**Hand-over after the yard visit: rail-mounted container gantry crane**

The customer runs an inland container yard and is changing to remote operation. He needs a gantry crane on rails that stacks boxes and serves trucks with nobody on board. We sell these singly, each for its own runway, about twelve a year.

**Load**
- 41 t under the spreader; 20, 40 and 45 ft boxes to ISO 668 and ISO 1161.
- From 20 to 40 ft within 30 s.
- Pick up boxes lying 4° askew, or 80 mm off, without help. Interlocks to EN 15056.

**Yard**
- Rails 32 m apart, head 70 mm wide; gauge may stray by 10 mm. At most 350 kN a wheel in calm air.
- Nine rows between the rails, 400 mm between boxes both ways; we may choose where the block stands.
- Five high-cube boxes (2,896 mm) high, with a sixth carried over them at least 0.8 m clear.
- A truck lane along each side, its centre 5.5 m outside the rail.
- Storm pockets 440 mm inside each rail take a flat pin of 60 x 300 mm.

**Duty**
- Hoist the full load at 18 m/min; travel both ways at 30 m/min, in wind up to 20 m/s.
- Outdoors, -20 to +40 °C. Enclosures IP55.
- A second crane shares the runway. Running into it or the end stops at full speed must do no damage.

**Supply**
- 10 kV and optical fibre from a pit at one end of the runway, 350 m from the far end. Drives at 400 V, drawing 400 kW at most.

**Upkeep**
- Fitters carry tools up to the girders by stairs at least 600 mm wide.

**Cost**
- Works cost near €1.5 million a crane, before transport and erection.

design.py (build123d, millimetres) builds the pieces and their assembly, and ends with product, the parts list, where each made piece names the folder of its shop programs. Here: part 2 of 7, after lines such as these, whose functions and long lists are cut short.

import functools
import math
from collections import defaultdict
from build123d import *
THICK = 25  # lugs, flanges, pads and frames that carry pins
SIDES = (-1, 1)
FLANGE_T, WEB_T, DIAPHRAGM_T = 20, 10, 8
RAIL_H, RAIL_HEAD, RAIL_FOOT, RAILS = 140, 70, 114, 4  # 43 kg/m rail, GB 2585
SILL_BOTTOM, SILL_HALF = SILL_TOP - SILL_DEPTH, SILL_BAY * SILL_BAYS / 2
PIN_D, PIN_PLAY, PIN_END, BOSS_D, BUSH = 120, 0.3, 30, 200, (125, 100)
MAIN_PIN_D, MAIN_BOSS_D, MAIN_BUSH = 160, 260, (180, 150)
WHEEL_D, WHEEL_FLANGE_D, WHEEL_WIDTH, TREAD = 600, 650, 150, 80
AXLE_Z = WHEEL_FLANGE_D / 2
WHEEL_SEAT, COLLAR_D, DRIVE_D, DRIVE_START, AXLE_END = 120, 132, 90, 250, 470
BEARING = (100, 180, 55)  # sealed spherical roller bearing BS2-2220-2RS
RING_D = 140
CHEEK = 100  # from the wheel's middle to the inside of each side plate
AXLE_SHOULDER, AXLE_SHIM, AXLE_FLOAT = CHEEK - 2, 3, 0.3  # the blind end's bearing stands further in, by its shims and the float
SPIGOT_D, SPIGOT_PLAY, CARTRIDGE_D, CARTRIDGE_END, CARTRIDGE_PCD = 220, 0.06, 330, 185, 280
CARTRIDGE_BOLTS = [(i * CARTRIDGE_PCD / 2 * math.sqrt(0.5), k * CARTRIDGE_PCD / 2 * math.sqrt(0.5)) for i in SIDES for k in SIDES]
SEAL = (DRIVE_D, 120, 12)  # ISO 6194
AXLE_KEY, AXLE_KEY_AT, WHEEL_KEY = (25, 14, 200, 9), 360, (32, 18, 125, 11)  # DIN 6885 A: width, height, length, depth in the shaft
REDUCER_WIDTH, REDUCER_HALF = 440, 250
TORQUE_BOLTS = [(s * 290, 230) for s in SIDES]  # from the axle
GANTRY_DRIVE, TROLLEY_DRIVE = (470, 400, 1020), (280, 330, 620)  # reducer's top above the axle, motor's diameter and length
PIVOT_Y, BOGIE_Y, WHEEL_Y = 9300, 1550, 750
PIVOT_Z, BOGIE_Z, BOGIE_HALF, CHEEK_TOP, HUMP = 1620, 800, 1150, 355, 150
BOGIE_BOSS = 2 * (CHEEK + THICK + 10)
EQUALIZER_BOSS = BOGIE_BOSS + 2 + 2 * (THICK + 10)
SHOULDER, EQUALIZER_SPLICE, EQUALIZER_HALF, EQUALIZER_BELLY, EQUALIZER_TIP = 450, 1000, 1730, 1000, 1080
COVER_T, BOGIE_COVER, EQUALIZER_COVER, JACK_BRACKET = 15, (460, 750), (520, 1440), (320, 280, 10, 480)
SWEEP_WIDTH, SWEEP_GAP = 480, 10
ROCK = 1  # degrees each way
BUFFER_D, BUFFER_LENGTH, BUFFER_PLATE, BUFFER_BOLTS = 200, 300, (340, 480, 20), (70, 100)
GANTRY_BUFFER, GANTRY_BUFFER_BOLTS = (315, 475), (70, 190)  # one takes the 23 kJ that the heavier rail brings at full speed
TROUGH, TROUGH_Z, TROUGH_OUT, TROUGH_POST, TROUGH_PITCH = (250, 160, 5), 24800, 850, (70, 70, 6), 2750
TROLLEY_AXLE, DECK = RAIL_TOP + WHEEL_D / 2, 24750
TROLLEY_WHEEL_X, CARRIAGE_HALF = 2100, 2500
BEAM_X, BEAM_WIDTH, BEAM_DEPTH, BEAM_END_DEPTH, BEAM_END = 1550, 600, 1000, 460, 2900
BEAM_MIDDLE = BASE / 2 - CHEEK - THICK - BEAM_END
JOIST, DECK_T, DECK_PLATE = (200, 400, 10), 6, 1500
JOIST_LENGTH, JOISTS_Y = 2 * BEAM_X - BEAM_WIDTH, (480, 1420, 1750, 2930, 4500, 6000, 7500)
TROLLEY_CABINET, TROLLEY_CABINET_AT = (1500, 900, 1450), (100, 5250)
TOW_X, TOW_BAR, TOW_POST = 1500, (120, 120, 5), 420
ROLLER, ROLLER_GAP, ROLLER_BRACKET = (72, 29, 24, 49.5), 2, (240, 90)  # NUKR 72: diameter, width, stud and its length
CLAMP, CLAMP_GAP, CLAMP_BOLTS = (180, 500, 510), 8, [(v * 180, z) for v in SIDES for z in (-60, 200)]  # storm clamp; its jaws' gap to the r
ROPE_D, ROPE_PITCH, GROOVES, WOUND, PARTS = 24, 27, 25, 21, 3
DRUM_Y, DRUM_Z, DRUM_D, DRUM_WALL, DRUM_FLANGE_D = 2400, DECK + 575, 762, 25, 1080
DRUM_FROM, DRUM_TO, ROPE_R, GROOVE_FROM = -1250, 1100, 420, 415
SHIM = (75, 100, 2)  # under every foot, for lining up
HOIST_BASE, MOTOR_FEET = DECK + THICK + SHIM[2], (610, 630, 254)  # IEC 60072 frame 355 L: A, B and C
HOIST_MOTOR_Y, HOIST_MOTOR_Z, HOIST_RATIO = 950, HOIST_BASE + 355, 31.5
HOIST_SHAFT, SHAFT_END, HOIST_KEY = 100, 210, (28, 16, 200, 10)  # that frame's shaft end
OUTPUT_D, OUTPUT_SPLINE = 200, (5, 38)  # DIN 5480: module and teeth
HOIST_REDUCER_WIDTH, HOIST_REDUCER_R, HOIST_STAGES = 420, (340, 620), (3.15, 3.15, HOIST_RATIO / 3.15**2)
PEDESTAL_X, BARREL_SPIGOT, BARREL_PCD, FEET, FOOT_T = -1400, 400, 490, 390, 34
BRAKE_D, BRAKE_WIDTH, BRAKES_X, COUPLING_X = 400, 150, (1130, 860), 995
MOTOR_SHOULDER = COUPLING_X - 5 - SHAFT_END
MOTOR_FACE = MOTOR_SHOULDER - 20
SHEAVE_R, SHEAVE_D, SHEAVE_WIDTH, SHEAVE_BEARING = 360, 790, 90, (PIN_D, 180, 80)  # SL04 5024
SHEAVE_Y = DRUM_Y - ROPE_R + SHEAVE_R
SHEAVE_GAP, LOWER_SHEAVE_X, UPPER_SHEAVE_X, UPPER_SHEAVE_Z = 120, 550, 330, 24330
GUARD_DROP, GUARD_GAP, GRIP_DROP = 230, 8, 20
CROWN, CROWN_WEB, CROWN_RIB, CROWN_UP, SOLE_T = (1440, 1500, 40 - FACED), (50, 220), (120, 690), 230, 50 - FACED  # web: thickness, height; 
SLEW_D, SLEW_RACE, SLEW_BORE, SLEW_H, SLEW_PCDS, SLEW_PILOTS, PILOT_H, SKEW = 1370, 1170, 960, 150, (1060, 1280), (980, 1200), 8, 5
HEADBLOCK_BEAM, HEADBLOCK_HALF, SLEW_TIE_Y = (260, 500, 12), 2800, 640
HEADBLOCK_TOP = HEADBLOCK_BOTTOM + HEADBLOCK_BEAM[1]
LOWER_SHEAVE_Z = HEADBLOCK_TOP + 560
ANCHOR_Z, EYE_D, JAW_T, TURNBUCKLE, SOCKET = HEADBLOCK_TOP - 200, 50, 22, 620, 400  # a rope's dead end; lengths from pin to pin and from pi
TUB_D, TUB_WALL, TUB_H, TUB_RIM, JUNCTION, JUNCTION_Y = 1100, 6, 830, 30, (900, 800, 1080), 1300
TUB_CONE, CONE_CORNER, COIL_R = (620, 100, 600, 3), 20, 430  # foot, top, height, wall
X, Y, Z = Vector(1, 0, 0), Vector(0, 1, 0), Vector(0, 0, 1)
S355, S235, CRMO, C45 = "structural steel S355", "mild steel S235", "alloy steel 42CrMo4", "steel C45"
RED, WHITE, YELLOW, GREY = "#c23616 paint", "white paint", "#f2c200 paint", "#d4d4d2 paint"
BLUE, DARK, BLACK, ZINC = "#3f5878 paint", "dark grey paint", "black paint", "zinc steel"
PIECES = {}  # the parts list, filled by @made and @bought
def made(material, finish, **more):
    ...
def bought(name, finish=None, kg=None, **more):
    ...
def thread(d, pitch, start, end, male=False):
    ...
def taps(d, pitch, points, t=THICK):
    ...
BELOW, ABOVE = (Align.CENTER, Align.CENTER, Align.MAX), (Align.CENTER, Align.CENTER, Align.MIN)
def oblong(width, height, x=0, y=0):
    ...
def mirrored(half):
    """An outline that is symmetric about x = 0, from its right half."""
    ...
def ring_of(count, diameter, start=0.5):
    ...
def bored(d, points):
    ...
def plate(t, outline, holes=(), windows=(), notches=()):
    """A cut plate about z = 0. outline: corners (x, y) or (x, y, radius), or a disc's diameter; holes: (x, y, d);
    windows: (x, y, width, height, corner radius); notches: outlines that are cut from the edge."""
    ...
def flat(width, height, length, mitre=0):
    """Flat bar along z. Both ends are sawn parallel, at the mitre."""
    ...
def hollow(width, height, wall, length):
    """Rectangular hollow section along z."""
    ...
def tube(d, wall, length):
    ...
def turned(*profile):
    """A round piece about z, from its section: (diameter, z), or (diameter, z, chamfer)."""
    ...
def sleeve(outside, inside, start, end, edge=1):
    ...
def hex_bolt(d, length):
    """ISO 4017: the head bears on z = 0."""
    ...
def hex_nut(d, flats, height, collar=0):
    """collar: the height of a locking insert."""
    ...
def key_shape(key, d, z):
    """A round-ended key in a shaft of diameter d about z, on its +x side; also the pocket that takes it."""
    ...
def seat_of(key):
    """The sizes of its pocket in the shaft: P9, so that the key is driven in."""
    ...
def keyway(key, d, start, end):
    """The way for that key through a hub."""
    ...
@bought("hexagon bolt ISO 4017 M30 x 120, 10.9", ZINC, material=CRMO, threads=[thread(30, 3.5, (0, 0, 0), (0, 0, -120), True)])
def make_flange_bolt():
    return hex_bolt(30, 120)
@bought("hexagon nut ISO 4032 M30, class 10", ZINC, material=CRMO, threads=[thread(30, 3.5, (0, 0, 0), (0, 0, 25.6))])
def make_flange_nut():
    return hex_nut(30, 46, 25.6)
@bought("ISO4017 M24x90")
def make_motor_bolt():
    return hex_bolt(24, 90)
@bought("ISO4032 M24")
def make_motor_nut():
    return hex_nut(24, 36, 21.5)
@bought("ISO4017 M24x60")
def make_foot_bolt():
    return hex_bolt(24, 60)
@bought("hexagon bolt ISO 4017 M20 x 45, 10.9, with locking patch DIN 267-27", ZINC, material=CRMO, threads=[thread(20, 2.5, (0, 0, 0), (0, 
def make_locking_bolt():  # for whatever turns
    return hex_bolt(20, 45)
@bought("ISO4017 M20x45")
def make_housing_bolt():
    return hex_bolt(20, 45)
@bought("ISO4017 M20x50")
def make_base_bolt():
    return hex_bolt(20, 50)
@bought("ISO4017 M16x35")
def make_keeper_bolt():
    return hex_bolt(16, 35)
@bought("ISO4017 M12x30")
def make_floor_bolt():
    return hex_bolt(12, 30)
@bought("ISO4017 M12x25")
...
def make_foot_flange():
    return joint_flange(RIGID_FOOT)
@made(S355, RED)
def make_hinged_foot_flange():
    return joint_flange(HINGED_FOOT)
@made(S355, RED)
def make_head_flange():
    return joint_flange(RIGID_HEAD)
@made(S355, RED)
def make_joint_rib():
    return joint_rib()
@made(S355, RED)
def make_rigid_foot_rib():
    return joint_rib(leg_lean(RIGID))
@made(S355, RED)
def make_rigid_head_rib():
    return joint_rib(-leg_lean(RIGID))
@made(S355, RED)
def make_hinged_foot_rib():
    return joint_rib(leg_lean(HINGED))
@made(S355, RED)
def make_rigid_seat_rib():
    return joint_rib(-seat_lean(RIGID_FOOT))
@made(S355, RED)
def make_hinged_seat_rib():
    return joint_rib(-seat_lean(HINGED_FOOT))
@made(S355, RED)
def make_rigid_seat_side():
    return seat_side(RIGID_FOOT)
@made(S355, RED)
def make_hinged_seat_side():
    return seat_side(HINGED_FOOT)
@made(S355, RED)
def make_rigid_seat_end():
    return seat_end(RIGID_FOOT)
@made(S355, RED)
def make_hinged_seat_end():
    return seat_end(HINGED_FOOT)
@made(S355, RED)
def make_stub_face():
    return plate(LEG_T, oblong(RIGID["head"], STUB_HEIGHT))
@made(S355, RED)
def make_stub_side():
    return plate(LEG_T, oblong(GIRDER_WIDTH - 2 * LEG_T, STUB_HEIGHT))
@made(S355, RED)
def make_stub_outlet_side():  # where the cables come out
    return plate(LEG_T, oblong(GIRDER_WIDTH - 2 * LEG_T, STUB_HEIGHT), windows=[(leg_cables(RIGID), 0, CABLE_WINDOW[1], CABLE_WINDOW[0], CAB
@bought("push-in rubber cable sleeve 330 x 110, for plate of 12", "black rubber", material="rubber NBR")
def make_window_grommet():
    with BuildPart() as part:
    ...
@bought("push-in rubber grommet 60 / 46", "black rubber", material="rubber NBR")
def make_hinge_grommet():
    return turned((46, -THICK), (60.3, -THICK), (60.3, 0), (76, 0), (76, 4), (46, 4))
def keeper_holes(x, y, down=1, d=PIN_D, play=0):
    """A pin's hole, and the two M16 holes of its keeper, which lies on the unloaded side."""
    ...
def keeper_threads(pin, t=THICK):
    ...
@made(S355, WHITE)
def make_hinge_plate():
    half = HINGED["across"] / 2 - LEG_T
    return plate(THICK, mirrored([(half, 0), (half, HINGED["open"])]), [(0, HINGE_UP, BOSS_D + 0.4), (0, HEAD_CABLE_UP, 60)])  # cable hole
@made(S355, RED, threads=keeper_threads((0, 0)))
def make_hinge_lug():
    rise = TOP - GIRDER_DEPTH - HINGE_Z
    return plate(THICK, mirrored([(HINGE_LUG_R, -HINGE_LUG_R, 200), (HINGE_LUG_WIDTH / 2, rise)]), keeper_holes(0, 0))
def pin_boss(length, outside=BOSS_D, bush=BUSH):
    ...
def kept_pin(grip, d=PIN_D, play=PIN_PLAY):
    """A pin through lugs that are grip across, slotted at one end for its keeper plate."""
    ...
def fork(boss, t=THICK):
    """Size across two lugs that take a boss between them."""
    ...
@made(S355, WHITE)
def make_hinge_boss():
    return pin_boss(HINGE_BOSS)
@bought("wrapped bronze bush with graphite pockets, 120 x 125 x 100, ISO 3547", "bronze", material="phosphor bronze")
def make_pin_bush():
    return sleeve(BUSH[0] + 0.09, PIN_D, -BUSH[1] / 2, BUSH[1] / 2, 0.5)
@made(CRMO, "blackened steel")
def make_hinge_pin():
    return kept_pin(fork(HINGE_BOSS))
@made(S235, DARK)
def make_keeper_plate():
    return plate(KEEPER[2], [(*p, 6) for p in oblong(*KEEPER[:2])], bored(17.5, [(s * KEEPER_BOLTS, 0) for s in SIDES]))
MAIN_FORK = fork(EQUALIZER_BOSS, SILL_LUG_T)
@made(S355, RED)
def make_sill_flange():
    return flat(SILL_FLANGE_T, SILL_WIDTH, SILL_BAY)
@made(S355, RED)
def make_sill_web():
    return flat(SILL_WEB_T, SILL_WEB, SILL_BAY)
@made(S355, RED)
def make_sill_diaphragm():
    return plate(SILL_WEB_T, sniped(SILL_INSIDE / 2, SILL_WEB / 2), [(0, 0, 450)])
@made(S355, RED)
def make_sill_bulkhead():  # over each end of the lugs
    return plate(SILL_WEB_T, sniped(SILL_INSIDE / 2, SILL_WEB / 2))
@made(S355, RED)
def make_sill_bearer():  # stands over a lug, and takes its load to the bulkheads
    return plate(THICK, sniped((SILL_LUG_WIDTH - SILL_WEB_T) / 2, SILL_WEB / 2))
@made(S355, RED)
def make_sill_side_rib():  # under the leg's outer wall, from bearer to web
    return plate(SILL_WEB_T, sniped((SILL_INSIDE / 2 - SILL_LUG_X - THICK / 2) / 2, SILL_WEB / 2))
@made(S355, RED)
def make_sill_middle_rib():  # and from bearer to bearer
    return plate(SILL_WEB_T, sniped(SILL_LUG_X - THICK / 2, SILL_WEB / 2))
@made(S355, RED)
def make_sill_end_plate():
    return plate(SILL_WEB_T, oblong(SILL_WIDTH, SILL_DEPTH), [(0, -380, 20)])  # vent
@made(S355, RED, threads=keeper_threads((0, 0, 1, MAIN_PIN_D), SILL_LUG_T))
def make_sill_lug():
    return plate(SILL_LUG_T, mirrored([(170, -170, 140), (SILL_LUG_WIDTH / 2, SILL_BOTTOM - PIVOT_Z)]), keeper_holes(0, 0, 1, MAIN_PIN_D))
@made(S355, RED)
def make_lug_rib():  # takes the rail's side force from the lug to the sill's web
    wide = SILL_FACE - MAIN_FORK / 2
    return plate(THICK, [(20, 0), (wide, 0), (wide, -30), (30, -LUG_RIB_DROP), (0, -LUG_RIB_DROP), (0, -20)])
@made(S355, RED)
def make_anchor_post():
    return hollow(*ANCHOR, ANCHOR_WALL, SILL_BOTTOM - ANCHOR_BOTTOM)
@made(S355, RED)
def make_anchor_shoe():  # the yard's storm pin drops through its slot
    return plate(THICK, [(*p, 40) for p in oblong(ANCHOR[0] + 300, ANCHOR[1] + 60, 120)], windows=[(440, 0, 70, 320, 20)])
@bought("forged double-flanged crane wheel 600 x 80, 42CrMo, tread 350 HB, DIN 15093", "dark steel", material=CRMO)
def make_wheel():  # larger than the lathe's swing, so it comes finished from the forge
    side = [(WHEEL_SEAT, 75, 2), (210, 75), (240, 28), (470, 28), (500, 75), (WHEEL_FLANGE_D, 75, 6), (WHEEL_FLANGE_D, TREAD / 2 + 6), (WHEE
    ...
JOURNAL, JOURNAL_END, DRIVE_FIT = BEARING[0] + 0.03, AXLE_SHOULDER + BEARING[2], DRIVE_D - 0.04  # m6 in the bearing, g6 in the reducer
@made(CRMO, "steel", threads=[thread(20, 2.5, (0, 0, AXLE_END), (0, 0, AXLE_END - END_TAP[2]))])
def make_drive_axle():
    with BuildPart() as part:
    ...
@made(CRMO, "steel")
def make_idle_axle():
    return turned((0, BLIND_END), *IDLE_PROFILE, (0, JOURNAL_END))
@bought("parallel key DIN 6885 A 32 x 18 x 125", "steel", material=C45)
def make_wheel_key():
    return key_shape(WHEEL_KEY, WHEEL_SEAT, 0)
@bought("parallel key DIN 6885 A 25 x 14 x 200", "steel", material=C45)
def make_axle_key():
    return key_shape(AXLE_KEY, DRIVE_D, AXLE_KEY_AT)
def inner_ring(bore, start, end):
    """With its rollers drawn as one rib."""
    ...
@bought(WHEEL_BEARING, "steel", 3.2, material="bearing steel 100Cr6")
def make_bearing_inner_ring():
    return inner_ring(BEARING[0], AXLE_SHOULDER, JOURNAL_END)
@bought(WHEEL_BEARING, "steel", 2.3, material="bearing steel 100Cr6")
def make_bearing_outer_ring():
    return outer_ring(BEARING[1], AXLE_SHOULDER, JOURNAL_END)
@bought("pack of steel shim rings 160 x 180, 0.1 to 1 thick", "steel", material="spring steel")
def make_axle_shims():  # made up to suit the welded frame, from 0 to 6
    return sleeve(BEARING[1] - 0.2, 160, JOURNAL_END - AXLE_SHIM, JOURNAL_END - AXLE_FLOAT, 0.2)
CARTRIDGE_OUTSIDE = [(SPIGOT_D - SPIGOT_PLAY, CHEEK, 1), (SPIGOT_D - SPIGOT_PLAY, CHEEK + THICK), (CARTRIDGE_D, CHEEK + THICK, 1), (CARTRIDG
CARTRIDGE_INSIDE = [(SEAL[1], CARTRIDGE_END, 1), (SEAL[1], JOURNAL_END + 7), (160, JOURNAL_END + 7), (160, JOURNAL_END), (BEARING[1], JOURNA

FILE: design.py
@made(S355, YELLOW)
def make_bearing_cartridge():
    with BuildPart() as part:
        add(turned(*CARTRIDGE_OUTSIDE, *CARTRIDGE_INSIDE))
        with Locations(*((x, y, CHEEK + 2 * THICK) for x, y in CARTRIDGE_BOLTS)):
            Hole(11)
    return part.part


@bought("rotary shaft lip seal ISO 6194 90 x 120 x 12", "black rubber", material="rubber NBR")
def make_axle_seal():  # its lip is drawn free
    return turned((DRIVE_D - 1, CARTRIDGE_END - 6), (104, CARTRIDGE_END - SEAL[2]), (SEAL[1] + 0.3, CARTRIDGE_END - SEAL[2]), (SEAL[1] + 0.3, CARTRIDGE_END), (96, CARTRIDGE_END), (DRIVE_D - 1, CARTRIDGE_END - 5))


@bought("sealing end cap 120 x 12", "black rubber", material="rubber NBR")
def make_sealing_cap():
    return turned((0, CARTRIDGE_END - 3), (112, CARTRIDGE_END - 3), (112, CARTRIDGE_END - SEAL[2]), (SEAL[1] + 0.3, CARTRIDGE_END - SEAL[2]), (SEAL[1] + 0.3, CARTRIDGE_END), (0, CARTRIDGE_END))


GEARMOTOR = "hollow-shaft bevel gear motor, reducer ratio 89, 8 kNm nominal, 12 kNm peak, 400 V 11 kW 1460 rpm, IP55, spring brake, encoder and bushed torque arm, "
GEAR_MIDDLE, SLEEVE_D = DRIVE_START + REDUCER_WIDTH / 2, 130


def travel_reducer(top):
    """y is up. It rides on the axle; its torque arm is bolted to the side plate through two elastic bushes, drawn in one with it"""
    with BuildPart() as part:
        with BuildSketch(Plane.XY.offset(DRIVE_START)):
            with Locations((0, (top - REDUCER_HALF) / 2)):
                RectangleRounded(2 * REDUCER_HALF, top + REDUCER_HALF, 90)
            Circle(SLEEVE_D / 2 + 0.05, mode=Mode.SUBTRACT)
        extrude(amount=REDUCER_WIDTH)
        with BuildSketch(Plane.XY.offset(DRIVE_START + 60)):
            Circle(190)
        extrude(amount=REDUCER_WIDTH - 120, mode=Mode.SUBTRACT)
        with BuildSketch(Plane.XY.offset(CHEEK + THICK + 5)):
            with Locations((0, TORQUE_BOLTS[0][1])):
                SlotCenterToCenter(2 * TORQUE_BOLTS[1][0], 80)
        extrude(amount=THICK - 5)
        with Locations(*((x, y, CHEEK + THICK) for x, y in TORQUE_BOLTS)):
            Cylinder(22, THICK, align=ABOVE)
            Cylinder(11, THICK, align=ABOVE, mode=Mode.SUBTRACT)
        with Locations((0, TORQUE_BOLTS[0][1], CHEEK + 2 * THICK)):
            Box(300, 70, DRIVE_START - CHEEK - 2 * THICK, align=ABOVE)
    return part.part


def ribbed_motor(d, length, box=True):
    """A cage motor along z from its flange: ribbed frame, fan cowl over the brake, encoder, terminal box on +x."""
    frame, cowl = 0.55 * length, 0.9 * length
    with BuildPart() as part:
        add(turned((0, 0), (d, 0), (d, 20), (0.84 * d, 20), (0.84 * d, frame), (0.96 * d, frame), (0.96 * d, cowl, d / 16), (0.3 * d, cowl), (0.3 * d, length), (0, length)))
        with BuildSketch(Plane.XY.offset(20)):
            with PolarLocations(0.43 * d, 12, 15):
                Rectangle(0.08 * d, 0.03 * d)
        extrude(amount=frame - 20)
        if box:
            with Locations((0.35 * d, 0, frame / 2 + 10)):
                Box(0.35 * d, 0.4 * d, frame / 2, align=(Align.MIN, Align.CENTER, Align.CENTER))
    return part.part


def travel_output():
    start, end = DRIVE_START - 3, DRIVE_START + REDUCER_WIDTH + 3
    hub, wheel = (DRIVE_START + 60.1, DRIVE_START + REDUCER_WIDTH - 60.1), (GEAR_MIDDLE - 50, GEAR_MIDDLE + 50)
    with BuildPart() as part:
        add(turned((DRIVE_D, start, 1), (SLEEVE_D, start), (SLEEVE_D, hub[0]), (160, hub[0]), (160, wheel[0]), (360, wheel[0]), (360, wheel[1]), (160, wheel[1]), (160, hub[1]), (SLEEVE_D, hub[1]),
                   (SLEEVE_D, end), (DRIVE_D, end), (DRIVE_D, AXLE_END + THICK), (22, AXLE_END + THICK), (22, AXLE_END), (DRIVE_D, AXLE_END)))
        add(keyway(AXLE_KEY, DRIVE_D, start, AXLE_END), mode=Mode.SUBTRACT)
    return part.part


@bought(GEARMOTOR + "long input stage", YELLOW, 290)
def make_gantry_reducer():
    return travel_reducer(GANTRY_DRIVE[0])


@bought(GEARMOTOR + "long input stage", BLUE, 150)
def make_gantry_motor():
    return ribbed_motor(*GANTRY_DRIVE[1:])


@bought(GEARMOTOR + "long input stage", "steel", 80)
def make_gantry_output():
    return travel_output()


@bought(GEARMOTOR + "compact", DARK, 230)
def make_trolley_reducer():
    return travel_reducer(TROLLEY_DRIVE[0])


@bought(GEARMOTOR + "compact", BLUE, 130)
def make_trolley_motor():
    return ribbed_motor(*TROLLEY_DRIVE[1:])


@bought(GEARMOTOR + "compact", "steel", 80)
def make_trolley_output():
    return travel_output()


def wheel_taps(*places):
    return [(x + u, v) for x in places for u, v in (*CARTRIDGE_BOLTS, *TORQUE_BOLTS)]


def wheel_cheek(outline, places, holes=()):
    """A side plate with a seat for each cartridge, ground in line after welding, and a slot through which the axle is lifted in."""
    return plate(THICK, outline, [*holes, *((x, 0, SPIGOT_D) for x in places), *bored(20, wheel_taps(*places))], notches=[oblong(110, 400, x, -200) for x in places])


# ======== Bogies and equalizers

@made(S355, YELLOW, threads=taps(20, 2.5, wheel_taps(-WHEEL_Y, WHEEL_Y)))
def make_bogie_cheek():
    pin = BOGIE_Z - AXLE_Z
    outline = mirrored([(BOGIE_HALF, -170), (BOGIE_HALF, CHEEK_TOP), (380, CHEEK_TOP), (HUMP, pin + HUMP)])
    return wheel_cheek(outline, (-WHEEL_Y, WHEEL_Y), [(0, pin, BOSS_D + 0.4)])


@made(S355, YELLOW)
def make_bogie_rib():
    return plate(COVER_T, oblong(2 * CHEEK, 460))


@made(S355, YELLOW)
def make_bogie_cover():
    return plate(COVER_T, [(*p, 30) for p in oblong(*BOGIE_COVER)])


BUFFER_HOLES, GANTRY_BUFFER_HOLES = (oblong(2 * x, 2 * y) for x, y in (BUFFER_BOLTS, GANTRY_BUFFER_BOLTS))
BUFFER_UP = 110  # above the axle


def end_plate(holes):
    return plate(BUFFER_PLATE[2], [(*p, 20) for p in oblong(*BUFFER_PLATE[:2])], bored(16, holes))


@made(S355, YELLOW, threads=taps(16, 2, GANTRY_BUFFER_HOLES, BUFFER_PLATE[2]))
def make_bogie_end_plate():
    return end_plate(GANTRY_BUFFER_HOLES)


@made(S355, YELLOW)
def make_rail_sweep():  # straddles the rail's head clear of the wheels' play, and takes the load if an axle breaks
    top, rail = BUFFER_UP - BUFFER_PLATE[1] / 2, -WHEEL_D / 2
    outline = mirrored([(SWEEP_WIDTH / 2, rail - 20, 20), (SWEEP_WIDTH / 2, top - 60), (BUFFER_PLATE[0] / 2 - 20, top)])
    return plate(BUFFER_PLATE[2], outline, notches=[oblong(RAIL_HEAD + 2 * SWEEP_GAP, 100, 0, rail + SWEEP_GAP - 50)])


@made(S355, YELLOW)
def make_bogie_boss():
    return pin_boss(BOGIE_BOSS)


@made(CRMO, "blackened steel")
def make_bogie_pin():
    return kept_pin(fork(BOGIE_BOSS))


@made(S355, YELLOW)
def make_jack_bracket():
    return hollow(*JACK_BRACKET)


@made(S355, YELLOW)
def make_jack_bracket_cap():
    return plate(COVER_T, [(*p, 20) for p in oblong(JACK_BRACKET[0] + 30, JACK_BRACKET[1] + 30)], [(0, -100, 20)])


def buffer(d, length, base, holes):
    with BuildPart() as part:
        add(turned((0, 15), (d, 15), (d, length, 25), (0, length)))
        with BuildSketch():
            RectangleRounded(*base, 20)
            with Locations(*holes):
                Circle(8.75, mode=Mode.SUBTRACT)
        extrude(amount=15)
    return part.part


@bought("cellular polyurethane crane buffer 200 x 300 on a steel plate", YELLOW, 12, material="TPU")
def make_buffer():
    return buffer(BUFFER_D - 10, BUFFER_LENGTH, (250, 250), BUFFER_HOLES)


@bought("cellular polyurethane crane buffer 315 x 475 on a steel plate, 36 kJ", YELLOW, 37, material="TPU")
def make_gantry_buffer():
    return buffer(GANTRY_BUFFER[0], GANTRY_BUFFER[1] + 15, (330, 450), GANTRY_BUFFER_HOLES)


# The equalizer's shoulders and the bogie's hump meet their stops at the end of their rocking.
EQUALIZER_TOP = PIVOT_Z + (SILL_BOTTOM - COVER_T - PIVOT_Z - SHOULDER * math.sin(math.radians(ROCK))) / math.cos(math.radians(ROCK))
BOGIE_STOP = BOGIE_Z + HUMP * (math.cos(math.radians(ROCK)) + math.sin(math.radians(ROCK)))
EQUALIZER_SLOPE = math.atan((EQUALIZER_TOP - EQUALIZER_TIP) / (EQUALIZER_HALF - SHOULDER))
SPLICE_TOP = EQUALIZER_TOP - (EQUALIZER_SPLICE - SHOULDER) * math.tan(EQUALIZER_SLOPE)
EQUALIZER_INSIDE = BOGIE_BOSS + 2


@made(S355, YELLOW)
def make_equalizer_cheek():  # its arms are spliced on
    return plate(THICK, mirrored([(EQUALIZER_SPLICE, EQUALIZER_BELLY), (EQUALIZER_SPLICE, SPLICE_TOP), (SHOULDER, EQUALIZER_TOP)]), [(0, PIVOT_Z, MAIN_BOSS_D + 0.4)])


@made(S355, YELLOW, threads=keeper_threads((BOGIE_Y, BOGIE_Z)))
def make_equalizer_arm():
    low = BOGIE_Z - 170
    outline = [(EQUALIZER_SPLICE, EQUALIZER_BELLY), (BOGIE_Y - 180, low, 80), (EQUALIZER_HALF, low, 80), (EQUALIZER_HALF, EQUALIZER_TIP), (EQUALIZER_SPLICE, SPLICE_TOP)]
    return plate(THICK, outline, keeper_holes(BOGIE_Y, BOGIE_Z))


@made(S355, YELLOW)
def make_equalizer_crown():
    return plate(COVER_T, oblong(EQUALIZER_INSIDE, 2 * SHOULDER - 60))


@made(S355, YELLOW)
def make_equalizer_belly():
    return plate(COVER_T, oblong(EQUALIZER_INSIDE, 1460))


@made(S355, YELLOW)
def make_equalizer_cover():
    return plate(COVER_T, [(*p, 30) for p in oblong(*EQUALIZER_COVER)])


@made(S355, RED)
def make_equalizer_stop():
    return plate(COVER_T, oblong(EQUALIZER_INSIDE + 2 * THICK + 8, 80))


@made(S355, YELLOW)
def make_bogie_stop():
    return plate(COVER_T, oblong(EQUALIZER_INSIDE, 80))


@made(S355, YELLOW)
def make_equalizer_boss():
    return pin_boss(EQUALIZER_BOSS, MAIN_BOSS_D, MAIN_BUSH)


@bought("solid bronze bush with graphite plugs, 160 x 180 x 150, ISO 4379", "bronze", material="phosphor bronze")
def make_main_bush():
    return sleeve(MAIN_BUSH[0] + 0.09, MAIN_PIN_D, -MAIN_BUSH[1] / 2, MAIN_BUSH[1] / 2)


@made(CRMO, "blackened steel")
def make_equalizer_pin():
    return kept_pin(MAIN_FORK, MAIN_PIN_D)


# ======== Trolley frame

BEAM_INSIDE, BEAM_WEB = BEAM_WIDTH - 2 * WEB_T, BEAM_DEPTH - 2 * FLANGE_T
BEAM_TAPER = math.atan((BEAM_DEPTH - BEAM_END_DEPTH) / BEAM_END)
CARRIAGE_TOP = TROLLEY_AXLE + CHEEK_TOP - 5
TOW_Z = CARRIAGE_TOP + TOW_POST + TOW_BAR[1] / 2


@made(S355, RED, threads=taps(20, 2.5, wheel_taps(TROLLEY_WHEEL_X)))
def make_carriage_cheek():
    return wheel_cheek([(0, -270), (CARRIAGE_HALF - 620, -270), (CARRIAGE_HALF - 560, -170), (CARRIAGE_HALF, -170), (CARRIAGE_HALF, CHEEK_TOP), (0, CHEEK_TOP)], (TROLLEY_WHEEL_X,),
                       bored(22, [bolt for bolt in CLAMP_BOLTS if bolt[0] > 0]))


@made(S355, RED)
def make_carriage_cover():
    return plate(COVER_T, oblong(2 * CHEEK, CARRIAGE_HALF))


@made(S355, RED)
def make_carriage_rib():
    return plate(COVER_T, oblong(2 * CHEEK, 540))


@made(S355, RED, threads=taps(16, 2, BUFFER_HOLES, BUFFER_PLATE[2]))
def make_carriage_end_plate():
    return end_plate(BUFFER_HOLES)


@made(S355, RED)
def make_carriage_sweep():
    return make_rail_sweep()


@bought("spring-applied rail clamp, holds 50 kN, with 400 V 0.75 kW release unit and open switch, IP55", DARK, 140, threads=[thread(20, 2.5, (CHEEK, *bolt), (CHEEK - 30, *bolt)) for bolt in CLAMP_BOLTS])
def make_rail_clamp():  # two hold the trolley against a storm's 66 kN; drawn released
    """From the axles' line: x across the rail, z up."""
    (wide, long, high), rail = CLAMP, -WHEEL_D / 2
    with BuildPart() as part:
        with Locations((CHEEK - wide / 2, 0, rail + 70)):
            Box(wide, long, high, align=ABOVE)
        with Locations(*((i * (RAIL_HEAD / 2 + CLAMP_GAP + 15), 0, rail - 30) for i in SIDES)):
            Box(30, long / 2, 100, align=ABOVE)
        with Locations(*(Plane((CHEEK, *bolt), z_dir=X) for bolt in CLAMP_BOLTS)):
            Cylinder(10, 30, align=BELOW, mode=Mode.SUBTRACT)
    return part.part


ROLLERS_X = [s * (RAIL_HEAD / 2 + ROLLER_GAP + ROLLER[0] / 2) for s in SIDES]


@made(S355, RED)
def make_roller_bracket():
    return plate(THICK, [(*p, 10) if p[1] > 0 else p for p in oblong(*ROLLER_BRACKET)], bored(ROLLER[2], [(x, 0) for x in ROLLERS_X]))


@bought("stud type track roller NUKR 72", "steel", 1.2, material="bearing steel 100Cr6", threads=[thread(24, 1.5, (0, 0, ROLLER[3]), (0, 0, ROLLER[3] - 25), True)])
def make_guide_roller():  # its tyre turns, but is drawn in one with its stud
    d, width, stud, length = ROLLER
    return turned((0, -width - 0.8), (d, -width - 0.8, 1), (d, -0.8, 1), (44, -0.8), (44, 0), (stud, 0), (stud, length, 1), (0, length))


@bought("all-metal lock nut M24 x 1.5", ZINC, material=CRMO, threads=[thread(24, 1.5, (0, 0, 0), (0, 0, 21.5))])
def make_roller_nut():
    return hex_nut(24, 36, 21.5)


PIECES["Carriage sweep"]["folder"] = "rail_sweep"


@made(S355, RED)
def make_beam_flange():
    return flat(FLANGE_T, BEAM_WIDTH, BEAM_MIDDLE)


@made(S355, RED)
def make_beam_end_flange():
    return flat(FLANGE_T, BEAM_WIDTH, BEAM_END)


@made(S355, RED)
def make_beam_sloping_flange():
    return flat(FLANGE_T, BEAM_WIDTH, BEAM_END / math.cos(BEAM_TAPER), math.degrees(BEAM_TAPER))


@made(S355, RED)
def make_beam_web():
    return flat(WEB_T, BEAM_WEB, BEAM_MIDDLE)


@made(S355, RED)
def make_beam_end_web():
    return plate(WEB_T, [(0, 0), (0, -BEAM_WEB), (BEAM_END, 2 * FLANGE_T - BEAM_END_DEPTH), (BEAM_END, 0)])


@made(S355, RED)
def make_beam_diaphragm():
    return plate(WEB_T, oblong(BEAM_INSIDE, BEAM_WEB), [(0, 0, 250)])


@made(S355, RED)
def make_joist():
    return hollow(*JOIST, JOIST_LENGTH)


def cabinet_bolts(size, at=(0, 0)):
    return [(at[0] + i * (size[0] / 2 - 110), at[1] + k * (size[1] / 2 + 30)) for i in SIDES for k in SIDES]


DECK_HOLES = cabinet_bolts(TROLLEY_CABINET, (TROLLEY_CABINET_AT[0], 0))


@made(S235, RED)
def make_deck_plate():
    return plate(DECK_T, oblong(JOIST_LENGTH, DECK_PLATE))


@made(S235, RED)
def make_cabinet_deck_plate():
    return plate(DECK_T, oblong(JOIST_LENGTH, DECK_PLATE), bored(13.5, DECK_HOLES))


BED_Y, BED_WIDTH = HOIST_MOTOR_Y, 900
MOTOR_BOLTS = oblong(MOTOR_FEET[1], MOTOR_FEET[0], MOTOR_SHOULDER - MOTOR_FEET[2] - MOTOR_FEET[1] / 2)
BRAKE_BOLTS = [(x, k * FEET) for x in BRAKES_X for k in SIDES]
HOIST_CENTRES = (DRUM_Y - HOIST_MOTOR_Y, DRUM_Z - HOIST_MOTOR_Z)
HOIST_BOLTS = [(i * 255, y) for i in SIDES for y in (-250, 850, 1950)]  # from the input shaft
PEDESTAL_BOLTS = [(i * 170, k * 330) for i in SIDES for k in SIDES]


@made(S235, RED)
def make_middle_deck_plate():
    return plate(DECK_T, oblong(JOIST_LENGTH, 2 * BED_Y - BED_WIDTH), [(0, 0, 64)])  # the spreader's cable


@bought("cable gland M63 x 1.5 with strain relief, for 36 mm", "brass", 0.6, threads=[thread(63, 1.5, (0, 0, DECK_T), (0, 0, -GRIP_DROP), True)])
def make_cable_grip():
    return turned((36, -GRIP_DROP), (63, -GRIP_DROP, 1), (63, DECK_T), (75, DECK_T), (75, 24, 3), (36, 24))


@bought("gland lock nut M63 x 1.5", "brass", 0.1, threads=[thread(63, 1.5, (0, 0, 0), (0, 0, 8))])
def make_cable_grip_nut():
    return hex_nut(63, 70, 8)


@made(S355, RED, threads=taps(20, 2.5, BRAKE_BOLTS))
def make_motor_bed():
    return plate(THICK, oblong(JOIST_LENGTH, BED_WIDTH), bored(26, MOTOR_BOLTS) + bored(20, BRAKE_BOLTS))


@made(S355, RED, threads=taps(24, 3, HOIST_BOLTS))
def make_reducer_pad():
    return plate(THICK, oblong(BEAM_WIDTH - 20, 2400, 0, 850), bored(24, HOIST_BOLTS))


@made(S355, RED, threads=taps(20, 2.5, PEDESTAL_BOLTS))
def make_pedestal_pad():
    return plate(THICK, oblong(480, 820), bored(20, PEDESTAL_BOLTS))


@bought("pack of slotted stainless machinery shims 75 x 100", "steel", material="stainless steel 304")
def make_foot_shims():
    return plate(SHIM[2], [(*p, 6) for p in oblong(*SHIM[:2])], notches=[oblong(26, SHIM[1], 0, SHIM[1] / 2 - 13)])


@made(S355, RED, threads=keeper_threads((0, 0, -1)))
def make_upper_sheave_cheek():
    half = (JOISTS_Y[3] - JOISTS_Y[2] - JOIST[0]) / 2
    return plate(THICK, mirrored([(150, -170, 100), (half, 50), (half, DECK - UPPER_SHEAVE_Z - 30)]), keeper_holes(0, 0, -1, play=PIN_PLAY))


@made(S355, RED)
def make_rope_guard():  # keeps the rope in the sheave's groove
    joist, rim, rope = SHEAVE_Y - JOISTS_Y[2] - JOIST[0] / 2, SHEAVE_D / 2 + GUARD_GAP, SHEAVE_R + ROPE_D / 2 + GUARD_GAP
    return plate(20, [(joist, 220), (rim, 220), (rim, -100), (rope, 50 - GUARD_DROP), (rope, -50 - GUARD_DROP, 20), (joist, -50 - GUARD_DROP)])


@made(S355, RED)
def make_storm_hook():  # reaches under the girder's top flange
    return plate(20, [(-200, -130, 40), (40, -130), (40, -FLANGE_T - SWEEP_GAP), (-15, -FLANGE_T - SWEEP_GAP), (-15, 420), (-200, 420)])


@made(S235, GREY, threads=taps(12, 1.75, [(0, 0)], 20))
def make_nut_pad():  # under the floors, which are too thin to tap
    return plate(20, [(*p, 6) for p in oblong(50, 50)], bored(12, [(0, 0)]))


DEVICE_BOLTS = [(i * 50, 0) for i in SIDES]


@made(S235, RED, threads=taps(12, 1.75, DEVICE_BOLTS, 20))
def make_device_pad():
    return plate(20, [(*p, 10) for p in oblong(170, 80)], bored(12, DEVICE_BOLTS))


@made(S235, BLUE)
def make_towing_post():
    return hollow(*TOW_BAR, TOW_POST)


@made(S235, BLUE)
def make_towing_arm():
    return hollow(*TOW_BAR, TROUGH_OUT + 150)


# ======== Hoist. The drum and all shafts lie along z, which is the crane's x

DRUM_BORE, HUB_D = DRUM_D - 2 * DRUM_WALL, 160
BARREL_BOLTS = ring_of(16, BARREL_PCD)

STUB_FROM, STUB_SHOULDER = DRUM_FROM + 250, PEDESTAL_X - AXLE_SHOULDER
# The tail bearing locates the drum both ways. These are measured outwards from PEDESTAL_X
TAIL_NUT, RELIEF_WIDTH, NOSE_D, NOSE_FLAT = (95, 125, 17), 4.15, 20, 8  # KM 19: thread, outside, width
THREAD_END, HOUSING_END = JOURNAL_END + 21, JOURNAL_END + 5
COVER_FACE, NOSE_END, SWITCH_COUPLING, COVER_END = HOUSING_END + 20, THREAD_END + 28, (THREAD_END + 6, THREAD_END + 58), THREAD_END + 68
COVER_BORE, COVER_NOSE, SWITCH_BOLTS, SWITCH_TAP = 70, 180, ring_of(4, 150), (8, 1.25, 18, 24)


@made(S355, BLACK)
def make_drum_shell():  # too large for the lathe: the grooves are in welded-on sleeves
    return tube(DRUM_D, DRUM_WALL, DRUM_TO - DRUM_FROM)


@made(S355, RED, threads=taps(20, 2.5, BARREL_BOLTS))
def make_drum_drive_flange():
    return plate(THICK, DRUM_FLANGE_D, [(0, 0, BARREL_SPIGOT), *bored(20, BARREL_BOLTS)])


@made(S355, "#d98a1a paint")
def make_drum_tail_flange():
    return plate(THICK, DRUM_FLANGE_D, [(0, 0, HUB_D + 0.4)])


@made(S355, BLACK)
def make_drum_inner_disc():
    return plate(20, DRUM_BORE - 0.4, [(0, 0, HUB_D + 0.4), *bored(80, ring_of(4, 440))])


def flatted(flat_at, start, end):
    """What a flat takes off a shaft about z, on its +x side."""
    with BuildPart() as part:
        with Locations((flat_at, 0, (start + end) / 2)):
            Box(30, 60, abs(end - start), align=(Align.MIN, Align.CENTER, Align.CENTER))
    return part.part


@made(S355, "steel", threads=[thread(TAIL_NUT[0], 2, (0, 0, PEDESTAL_X - THREAD_END), (0, 0, PEDESTAL_X - JOURNAL_END + 1 - RELIEF_WIDTH), True)])
def make_drum_stub():
    d, seat = TAIL_NUT[0], JOURNAL_END - 1
    outwards = [(0, NOSE_END), (NOSE_D, NOSE_END, 1), (NOSE_D, THREAD_END), (d, THREAD_END, 1.5), (d, seat + RELIEF_WIDTH), (d - 3, seat + RELIEF_WIDTH), (d - 3, seat), (JOURNAL, seat, 1),
                (JOURNAL, AXLE_SHOULDER), (COLLAR_D, AXLE_SHOULDER, 1), (COLLAR_D, AXLE_SHOULDER - 40), (HUB_D, AXLE_SHOULDER - 40, 2)]
    with BuildPart() as part:
        add(turned(*((p[0], PEDESTAL_X - p[1], *p[2:]) for p in outwards), (HUB_D, STUB_FROM, 2), (0, STUB_FROM)))
        add(flatted(NOSE_FLAT, PEDESTAL_X - NOSE_END, PEDESTAL_X - SWITCH_COUPLING[0]), mode=Mode.SUBTRACT)
    return part.part


@bought("self-locking bearing nut KMK 19, M95 x 2", "steel", material=C45, threads=[thread(TAIL_NUT[0], 2, (0, 0, JOURNAL_END), (0, 0, JOURNAL_END + TAIL_NUT[2]))])
def make_tail_nut():
    d, outside, width = TAIL_NUT
    with BuildPart() as part:
        add(turned((d, JOURNAL_END), (outside, JOURNAL_END, 2), (outside, JOURNAL_END + width, 1), (d, JOURNAL_END + width)))
        with Locations((0, 0, JOURNAL_END)), PolarLocations(outside / 2, 4):
            Box(8, 10, width, align=ABOVE, mode=Mode.SUBTRACT)
    return part.part


@made(S355, RED)
def make_tail_housing():
    spigot, back = SPIGOT_D - SPIGOT_PLAY, AXLE_SHOULDER - 10
    with BuildPart() as part:
        add(turned((160, back, 1), (spigot, back, 1), (spigot, CHEEK + THICK), (CARTRIDGE_D, CHEEK + THICK, 1), (CARTRIDGE_D, HOUSING_END, 1), (BEARING[1], HOUSING_END, 1), (BEARING[1], AXLE_SHOULDER), (160, AXLE_SHOULDER)))
        with Locations(*((x, y, HOUSING_END) for x, y in CARTRIDGE_BOLTS)):
            Hole(11)
    return part.part


@made(S355, RED, threads=[thread(*SWITCH_TAP[:2], (x, y, COVER_END), (x, y, COVER_END - SWITCH_TAP[2])) for x, y in SWITCH_BOLTS])
def make_tail_cover():  # holds the bearing's outer ring, and carries the limit switch
    spigot, lip = BEARING[1] - 0.1, JOURNAL_END + 0.1
    with BuildPart() as part:
        add(turned((160, lip), (spigot, lip, 1), (spigot, HOUSING_END), (CARTRIDGE_D, HOUSING_END, 1), (CARTRIDGE_D, COVER_FACE, 2), (COVER_NOSE, COVER_FACE), (COVER_NOSE, COVER_END, 1),
                   (COVER_BORE, COVER_END, 1), (COVER_BORE, THREAD_END + 3), (TAIL_NUT[1] + 10, THREAD_END + 3), (TAIL_NUT[1] + 10, HOUSING_END), (160, HOUSING_END)))
        with Locations(*((x, y, COVER_FACE) for x, y in CARTRIDGE_BOLTS)):
            Hole(11)
        with Locations(*((x, y, COVER_END) for x, y in SWITCH_BOLTS)):
            Cylinder(SWITCH_TAP[0] / 2, SWITCH_TAP[2], align=BELOW, mode=Mode.SUBTRACT)
            Cylinder((SWITCH_TAP[0] - SWITCH_TAP[1]) / 2, SWITCH_TAP[3], align=BELOW, mode=Mode.SUBTRACT)
    return part.part


@bought("ISO4017 M20x80")
def make_cover_bolt():
    return hex_bolt(20, 80)


@bought("grooved drum sleeve for 24 mm rope, pitch 27, in halves, welded on", "blackened steel", material=S235)
def make_groove_sleeve():  # the helix is drawn as rings
    crest, root = 2 * ROPE_R - 7, 2 * ROPE_R - ROPE_D - 1
    grooves = [p for k in range(GROOVES) for p in ((crest, k * ROPE_PITCH), (root, (k + 0.3) * ROPE_PITCH), (root, (k + 0.7) * ROPE_PITCH))]
    return turned((DRUM_D + 0.2, GROOVES * ROPE_PITCH), (DRUM_D + 0.2, 0), *grooves, (crest, GROOVES * ROPE_PITCH))


@bought("wire rope 24 mm, 6 x 19, 1770 MPa: the turns on the drum, with their clamps", "blackened steel", 118, material="spring steel")
def make_wound_rope():  # four turns stay on at the lowest position; the turns are drawn as one ring
    first, bed = GROOVES - WOUND, 2 * ROPE_R - 7
    turns = [p for k in range(first, GROOVES) for p in ((2 * ROPE_R + 4, k * ROPE_PITCH), (2 * ROPE_R + ROPE_D, (k + 0.5) * ROPE_PITCH))]
    return turned((bed, GROOVES * ROPE_PITCH), (bed, first * ROPE_PITCH), *turns, (2 * ROPE_R + 4, GROOVES * ROPE_PITCH))


REDUCER_FACE = BEAM_X - HOIST_REDUCER_WIDTH / 2
SPLINE_FROM, SPLINE_TO = DRUM_TO - 30, REDUCER_FACE - 20


def drum_spline(start, end, play=0):
    """W200 x 5 x 38: the peak torque presses its flanks with 25 MPa. They are drawn straight"""
    module, teeth = OUTPUT_SPLINE
    tip, root = OUTPUT_D / 2 - 0.1 * module + play, OUTPUT_D / 2 - 1.1 * module + play
    with BuildPart() as part:
        with BuildSketch(Plane.XY.offset(start)):
            Polygon(*(Vector(r, 0).rotate(Axis.Z, (k + share) * 360 / teeth) for k in range(teeth) for r, share in ((root, -0.42), (tip, -0.2), (tip, 0.2), (root, 0.42))), align=None)
        extrude(amount=end - start)
    return part.part


@bought("barrel coupling for rope drums, 70 kNm nominal, splined bore DIN 5480 N200 x 5", RED, 140)
def make_barrel_coupling():
    face = DRUM_TO + THICK
    with BuildPart() as part:
        add(turned((0, face - 65), (BARREL_SPIGOT - 0.3, face - 65, 3), (BARREL_SPIGOT - 0.3, face), (560, face), (560, face + THICK), (400, face + THICK), (400, face + 120, 10),
                   (300, face + 120), (300, SPLINE_TO), (0, SPLINE_TO)))
        with Locations(*((x, y, face + THICK) for x, y in BARREL_BOLTS)):
            Hole(11)
        add(drum_spline(face - 65, SPLINE_TO, 0.08), mode=Mode.SUBTRACT)
    return part.part


@bought("parallel key DIN 6885 A 28 x 16 x 200", "steel", material=C45)
def make_brake_key():
    return key_shape(HOIST_KEY, HOIST_SHAFT, 0)


# The reducer's four shafts lie on one line; each gear is drawn as its pitch cylinder
HOIST_REDUCER = "three-stage helical hoist reducer, ratio 31.5, 70 kNm nominal, oil bath, splined output"
GEAR_CENTRES = [share * math.hypot(*HOIST_CENTRES) for share in (0.225, 0.32, 0.455)]
GEAR_LANES = ((-170, -90), (-80, 30), (45, 185))
GEAR_SHAFTS = (HOIST_SHAFT + 0.04, 110, 140, OUTPUT_D)
GEAR_AXES = [tuple(c * sum(GEAR_CENTRES[:k]) / sum(GEAR_CENTRES) for c in HOIST_CENTRES) for k in range(4)]
KEYS_X = [COUPLING_X + i * (5 + SHAFT_END / 2) for i in SIDES]


@bought(HOIST_REDUCER, RED, 1500)
def make_hoist_reducer():
    """x towards the drum, y up, from the input shaft."""
    base = HOIST_BASE - HOIST_MOTOR_Z
    with BuildPart() as part:
        for wall, mode in ((0, Mode.ADD), (20, Mode.SUBTRACT)):
            with BuildSketch():
                ends = [Vector(*at) for at in ((0, 0), HOIST_CENTRES)]
                line, (small, large) = (ends[1] - ends[0]), (r - wall for r in HOIST_REDUCER_R)
                normal = line.normalized().rotate(Axis.Z, math.degrees(math.acos((small - large) / line.length)))
                Polygon((-small, base), (ends[1].X + large, base), (ends[1].X + large, ends[1].Y), ends[1] + normal * large, normal * small, (-small, 0), align=None)
                Circle(small)
                with Locations(ends[1]):
                    Circle(large)
                with Locations((0, base + wall)):
                    Rectangle(6000, 600, align=(Align.CENTER, Align.MAX), mode=Mode.SUBTRACT)
            extrude(amount=HOIST_REDUCER_WIDTH / 2 - wall, both=True, mode=mode)
        with BuildSketch(Plane.ZX.offset(base)):
            for i in SIDES:
                with Locations((i * 247.5, 850)):
                    Rectangle(75, 2360)
            with Locations(*HOIST_BOLTS):
                Circle(13, mode=Mode.SUBTRACT)
        extrude(amount=FOOT_T)
        for at, d in zip(GEAR_AXES, GEAR_SHAFTS):
            with Locations(at):
                Cylinder(d / 2 + 0.05, HOIST_REDUCER_WIDTH, mode=Mode.SUBTRACT)
    return part.part


def gear_shaft(k, start=REDUCER_FACE, key=None):
    inside = HOIST_REDUCER_WIDTH / 2 - 20.1
    with BuildPart() as part:
        add(turned((0, start), (GEAR_SHAFTS[k], start, 2), (GEAR_SHAFTS[k], BEAM_X - inside), (GEAR_SHAFTS[k] + 20, BEAM_X - inside), (GEAR_SHAFTS[k] + 20, BEAM_X + inside),
                   (GEAR_SHAFTS[k], BEAM_X + inside), (GEAR_SHAFTS[k], BEAM_X + HOIST_REDUCER_WIDTH / 2), (0, BEAM_X + HOIST_REDUCER_WIDTH / 2)))
        for stage, share in ((k - 1, lambda ratio: ratio / (1 + ratio)), (k, lambda ratio: 1 / (1 + ratio))):
            if 0 <= stage < 3:
                with Locations((0, 0, BEAM_X + GEAR_LANES[stage][0])):
                    Cylinder(GEAR_CENTRES[stage] * share(HOIST_STAGES[stage]) - 0.3, GEAR_LANES[stage][1] - GEAR_LANES[stage][0], align=ABOVE)
        if key:
            add(key_shape(*key), mode=Mode.SUBTRACT)
    return part.part


@bought(HOIST_REDUCER, "steel", 60)
def make_hoist_input_shaft():
    return gear_shaft(0, COUPLING_X + 5, (seat_of(HOIST_KEY), HOIST_SHAFT, KEYS_X[1]))


@bought(HOIST_REDUCER, "steel", 160)
def make_hoist_second_shaft():
    return gear_shaft(1)


@bought(HOIST_REDUCER, "steel", 340)
def make_hoist_third_shaft():
    return gear_shaft(2)


@bought(HOIST_REDUCER, "steel", 780)
def make_hoist_output_shaft():
    with BuildPart() as part:
        add(gear_shaft(3, SPLINE_TO + 10))
        add(drum_spline(SPLINE_FROM, REDUCER_FACE))
    return part.part


HOIST_MOTOR = "inverter crane motor, IEC frame 355 L, 400 V 132 kW 743 rpm, IP55, with encoder, heater and thermistors"
HOIST_MOTOR_D, HOIST_MOTOR_LENGTH, ROTOR = 700, 1700, (380, 150, 900)


@bought(HOIST_MOTOR, BLUE, 1250)
def make_hoist_motor():
    """x is up; z runs back from its face."""
    height = HOIST_MOTOR_Z - HOIST_BASE
    with BuildPart() as part:
        add(ribbed_motor(HOIST_MOTOR_D, HOIST_MOTOR_LENGTH))
        for x, y in MOTOR_BOLTS:
            with Locations((-height, y / 2 + math.copysign(30, y), MOTOR_FACE - x)):
                Box(FOOT_T, abs(y) + 60, 160, align=(Align.MIN, Align.CENTER, Align.CENTER))
            with Locations((-height, y / 4, MOTOR_FACE - x)):
                Box(200, abs(y) / 2, 160, align=(Align.MIN, Align.CENTER, Align.CENTER))
            with Locations(Plane((-height, y, MOTOR_FACE - x), z_dir=X)):
                Cylinder(14, FOOT_T, align=ABOVE, mode=Mode.SUBTRACT)
        add(turned((0, 0), (GEAR_SHAFTS[0] + 0.1, 0), (GEAR_SHAFTS[0] + 0.1, ROTOR[1] - 0.1), (ROTOR[0] + 2, ROTOR[1] - 0.1), (ROTOR[0] + 2, ROTOR[2] + 0.1),
                   (GEAR_SHAFTS[0] + 0.1, ROTOR[2] + 0.1), (GEAR_SHAFTS[0] + 0.1, ROTOR[2] + 151), (0, ROTOR[2] + 151)), mode=Mode.SUBTRACT)
    return part.part


@bought(HOIST_MOTOR, "steel", 600)
def make_hoist_rotor():
    d, nose = GEAR_SHAFTS[0], MOTOR_FACE - COUPLING_X + 5
    with BuildPart() as part:
        add(turned((0, nose), (d, nose, 2), (d, ROTOR[1]), (ROTOR[0], ROTOR[1]), (ROTOR[0], ROTOR[2]), (d, ROTOR[2]), (d, ROTOR[2] + 150), (0, ROTOR[2] + 150)))
        add(key_shape(seat_of(HOIST_KEY), HOIST_SHAFT, MOTOR_FACE - KEYS_X[0]), mode=Mode.SUBTRACT)
    return part.part


BRAKE_RIM, BRAKE_HUB, BRAKE_HUB_LENGTH, BRAKE_WEB = 20, 170, 110, 30  # the coupling reaches into its pocket


@made("ductile iron", "steel")
def make_brake_wheel():  # DIN 15431
    half, inside = BRAKE_WIDTH / 2, BRAKE_D - 2 * BRAKE_RIM
    with BuildPart() as part:
        add(turned((HOIST_SHAFT, -half, 1), (BRAKE_D, -half, 1), (BRAKE_D, half, 1), (inside, half), (inside - 8, BRAKE_WEB - half), (BRAKE_HUB + 8, BRAKE_WEB - half),
                   (BRAKE_HUB, BRAKE_HUB_LENGTH - half), (HOIST_SHAFT, BRAKE_HUB_LENGTH - half)))
        fillet(part.edges().filter_by_position(Axis.Z, BRAKE_WEB - half - 1, BRAKE_WEB - half + 1).filter_by(GeomType.CIRCLE), 12)
        add(keyway(HOIST_KEY, HOIST_SHAFT, -half, half), mode=Mode.SUBTRACT)
    return part.part


@bought("gear coupling 8 kNm, bores 100", "steel", 38)
def make_gear_coupling():
    with BuildPart() as part:
        add(turned((HOIST_SHAFT, -95, 1), (180, -95, 4), (180, -22), (260, -22), (260, 22), (180, 22), (180, 95, 4), (HOIST_SHAFT, 95, 1)))
        add(keyway(HOIST_KEY, HOIST_SHAFT, -95, 95), mode=Mode.SUBTRACT)
    return part.part


@bought("spring-applied shoe brake DIN 15435, 400 mm, 2000 Nm, with 400 V thruster, IP55", BLUE, 150)
def make_shoe_brake():  # drawn released
    """x towards the drum, y up, from the shaft."""
    base, r = HOIST_BASE - HOIST_MOTOR_Z, BRAKE_D / 2 + 0.8
    with BuildPart() as part:
        with BuildSketch():
            Circle(r + 35)
            Rectangle(2 * r + 100, 240, mode=Mode.INTERSECT)
            for i in SIDES:
                with Locations((i * (r + 45), base)):
                    Rectangle(50, 660, align=(Align.CENTER, Align.MIN))
            Circle(r, mode=Mode.SUBTRACT)
            with Locations((-r - 70, 275), (-FEET - 40, base)):
                Rectangle(880, THICK, align=(Align.MIN, Align.MIN))
            with Locations((FEET, base)):
                Rectangle(270, THICK, align=(Align.MIN, Align.MIN))
        extrude(amount=60, both=True)
        with Locations(Plane((560, base + THICK, 0), z_dir=Y)):
            Cylinder(90, 430, align=ABOVE)
            Cylinder(20, 620, align=ABOVE)
        with Locations(*(Plane((k * FEET, base, 0), z_dir=Y) for k in SIDES)):
            Cylinder(11, THICK, align=ABOVE, mode=Mode.SUBTRACT)
    return part.part


PEDESTAL_H = DRUM_Z - HOIST_BASE - THICK


@made(S355, RED)
def make_pedestal_base():
    return plate(THICK, [(*p, 20) for p in oblong(440, 780)], bored(22, PEDESTAL_BOLTS))


@made(S355, RED, threads=taps(20, 2.5, CARTRIDGE_BOLTS))
def make_pedestal_upright():
    return plate(THICK, mirrored([(350, -PEDESTAL_H), (190, 200, 120)]), [(0, 0, SPIGOT_D), *bored(20, CARTRIDGE_BOLTS)])


@made(S355, RED)
def make_pedestal_gusset():
    return plate(COVER_T, [(0, 0), (190, 0), (190, 30), (30, 320), (0, 320)])


LIMIT_SWITCH = "flanged rotary limit switch 1:210, 24 V, with overspeed contact and absolute encoder, IP55"
SWITCH_END = COVER_END + 160


@bought(LIMIT_SWITCH, YELLOW, 5)
def make_limit_switch():
    end, bore = COVER_END, NOSE_D + 0.1
    with BuildPart() as part:
        add(turned((bore, end - 4), (COVER_BORE - 0.1, end - 4, 1), (COVER_BORE - 0.1, end), (COVER_NOSE, end), (COVER_NOSE, end + 10), (116, end + 10), (116, SWITCH_END, 10), (0, SWITCH_END),
                   (0, end + 61), (bore, end + 61), (bore, end + 50.1), (40.2, end + 50.1), (40.2, end + 29.9), (bore, end + 29.9)))
        with Locations(*((x, y, end + 10) for x, y in SWITCH_BOLTS)):
            Hole(4.5)
    return part.part


@bought(LIMIT_SWITCH, "steel", 0.5)
def make_limit_switch_shaft():
    end, start = COVER_END, NOSE_END + 8
    with BuildPart() as part:
        add(turned((0, start), (NOSE_D, start, 1), (NOSE_D, end + 30), (40, end + 30), (40, end + 50), (NOSE_D, end + 50), (NOSE_D, end + 60), (0, end + 60)))
        add(flatted(NOSE_FLAT, start, SWITCH_COUPLING[1] + 0.5), mode=Mode.SUBTRACT)
    return part.part


@bought("flexible bellows coupling 40 x 52, two D-bores 20", "aluminium", 0.2)
def make_switch_coupling():
    with BuildPart() as part:
        add(sleeve(40, NOSE_D + 0.05, *SWITCH_COUPLING))
        with Locations((NOSE_FLAT + 0.03, 0, SWITCH_COUPLING[0])):
            Box(4, 16, SWITCH_COUPLING[1] - SWITCH_COUPLING[0], align=(Align.MIN, Align.CENTER, Align.MIN))
    return part.part


@bought("ISO4017 M8x25")
def make_switch_bolt():
    return hex_bolt(8, 25)


@bought("hot-rolled rope sheave 720 for 24 mm rope, hardened groove, JB/T 9005", RED, 105)
def make_sheave():  # larger than the lathe's swing, so it comes finished from the rolling mill
    half, root = SHEAVE_WIDTH / 2, 2 * SHEAVE_R - ROPE_D - 2
    side = [(SHEAVE_BEARING[1] - 0.06, half, 1), (250, half), (270, 8), (root - 50, 8), (root - 10, 24), (SHEAVE_D, half), (SHEAVE_D, half - 12), (root + 16, 13), (root, 5)]
    return turned(*side, *((p[0], -p[1], *p[2:]) for p in reversed(side)))


SHEAVE_ROLLERS = "sealed sheave roller bearing SL04 5024, 120 x 180 x 80, with its spacer rings"


@bought(SHEAVE_ROLLERS, "steel", 4.5, material="bearing steel 100Cr6")
def make_sheave_inner_ring():
    return inner_ring(PIN_D, 0.5 - SHEAVE_GAP / 2, SHEAVE_GAP / 2 - 0.5)


@bought(SHEAVE_ROLLERS, "steel", 3, material="bearing steel 100Cr6")
def make_sheave_outer_ring():
    half, rib, bore = SHEAVE_BEARING[2] / 2, (SHEAVE_GAP - 1) / 4 + 0.05, RING_D + 0.1
    return turned((bore, -half), (SHEAVE_BEARING[1], -half, 2), (SHEAVE_BEARING[1], half, 2), (bore, half), (bore, rib), (bore + 16, rib), (bore + 16, -rib), (bore, -rib))


@made(CRMO, "blackened steel")
def make_sheave_pin():
    return kept_pin(SHEAVE_GAP + 2 * THICK, play=0.04)  # g6


# ======== Headblock

# Both rings of the slewing drive are bolted all round, from below. With the load 10 % off centre a bolt gets 100 kN; it is preloaded to 247.
SOLE_BOLTS, CROWN_BOLTS = (ring_of(24, circle) for circle in SLEW_PCDS)
HEADBLOCK_INSIDE, ANCHOR_Y = 2 * LOWER_SHEAVE_X - HEADBLOCK_BEAM[0], SHEAVE_Y - SHEAVE_R
JUNCTION_BOLTS = cabinet_bolts(JUNCTION, (0, JUNCTION_Y))


@made(S355, RED)
def make_headblock_beam():
    return hollow(*HEADBLOCK_BEAM, 2 * HEADBLOCK_HALF)


@made(S355, RED)
def make_headblock_tie():
    return hollow(HEADBLOCK_BEAM[0], HEADBLOCK_BEAM[1] - 100, HEADBLOCK_BEAM[2], HEADBLOCK_INSIDE)


@made(S355, RED)
def make_headblock_end_plate():
    return plate(WEB_T, [(*p, 30) for p in oblong(2 * LOWER_SHEAVE_X + HEADBLOCK_BEAM[0] + 30, HEADBLOCK_BEAM[1] + 30)], bored(20, [(i * LOWER_SHEAVE_X, -200) for i in SIDES]))


@made(S355, RED, threads=taps(24, 3, SOLE_BOLTS, SOLE_T))
def make_headblock_sole():
    return plate(SOLE_T, [(*p, 40) for p in oblong(*CROWN[:2])], [(0, 0, SLEW_PILOTS[0]), *bored(24, SOLE_BOLTS)])


@made(S235, RED)
def make_headblock_deck():  # with a window for the cables, and drains in the tub
    return plate(DECK_T, oblong(1280, 2600, 0, 500), bored(13.5, JUNCTION_BOLTS) + bored(30, ring_of(4, 2 * COIL_R)), [(0, 715, 760, 230, 40)])


@made(S355, RED, threads=keeper_threads((0, 0)))
def make_lower_sheave_cheek():
    return plate(THICK, mirrored([(430, HEADBLOCK_TOP - LOWER_SHEAVE_Z), (200, 200, 150)]), keeper_holes(0, 0, play=PIN_PLAY))


LOWER_GUARD_AT = 200  # each side of the sheave's pin


@made(S355, RED)
def make_lower_rope_guard():  # keeps a slack rope in the groove
    rim = math.sqrt((SHEAVE_D / 2 + GUARD_GAP) ** 2 - (LOWER_GUARD_AT - COVER_T / 2) ** 2)
    height = round(LOWER_SHEAVE_Z - HEADBLOCK_TOP - rim)
    return plate(COVER_T, oblong(SHEAVE_GAP, height, 0, height / 2))


@made(S355, RED)
def make_rope_anchor_plate():  # stands between the beams, with an eye for each rope
    return plate(THICK, oblong(HEADBLOCK_INSIDE, 300, 0, -50), bored(EYE_D + 0.5, [(i * UPPER_SHEAVE_X, 0) for i in SIDES]))


# A dead end swings both ways on its two crossed pins; each of its parts is stronger than the rope's 350 kN.
JAW_INSIDE = THICK / 2 + 0.5
JAW_OUTSIDE, PIN_FLAT = JAW_INSIDE + JAW_T, 28


def jaws(reach):
    """A fork round a pin along y; its back is at z = reach."""
    with BuildPart() as part:
        with BuildSketch(Plane.XZ):
            Circle(EYE_D)
            Rectangle(1.6 * EYE_D, reach, align=(Align.CENTER, Align.MIN))
            Circle(EYE_D / 2 + 0.1, mode=Mode.SUBTRACT)
        extrude(amount=JAW_OUTSIDE, both=True)
        Box(3 * EYE_D, 2 * JAW_INSIDE, 2 * (reach - 35), mode=Mode.SUBTRACT)
    return part.part
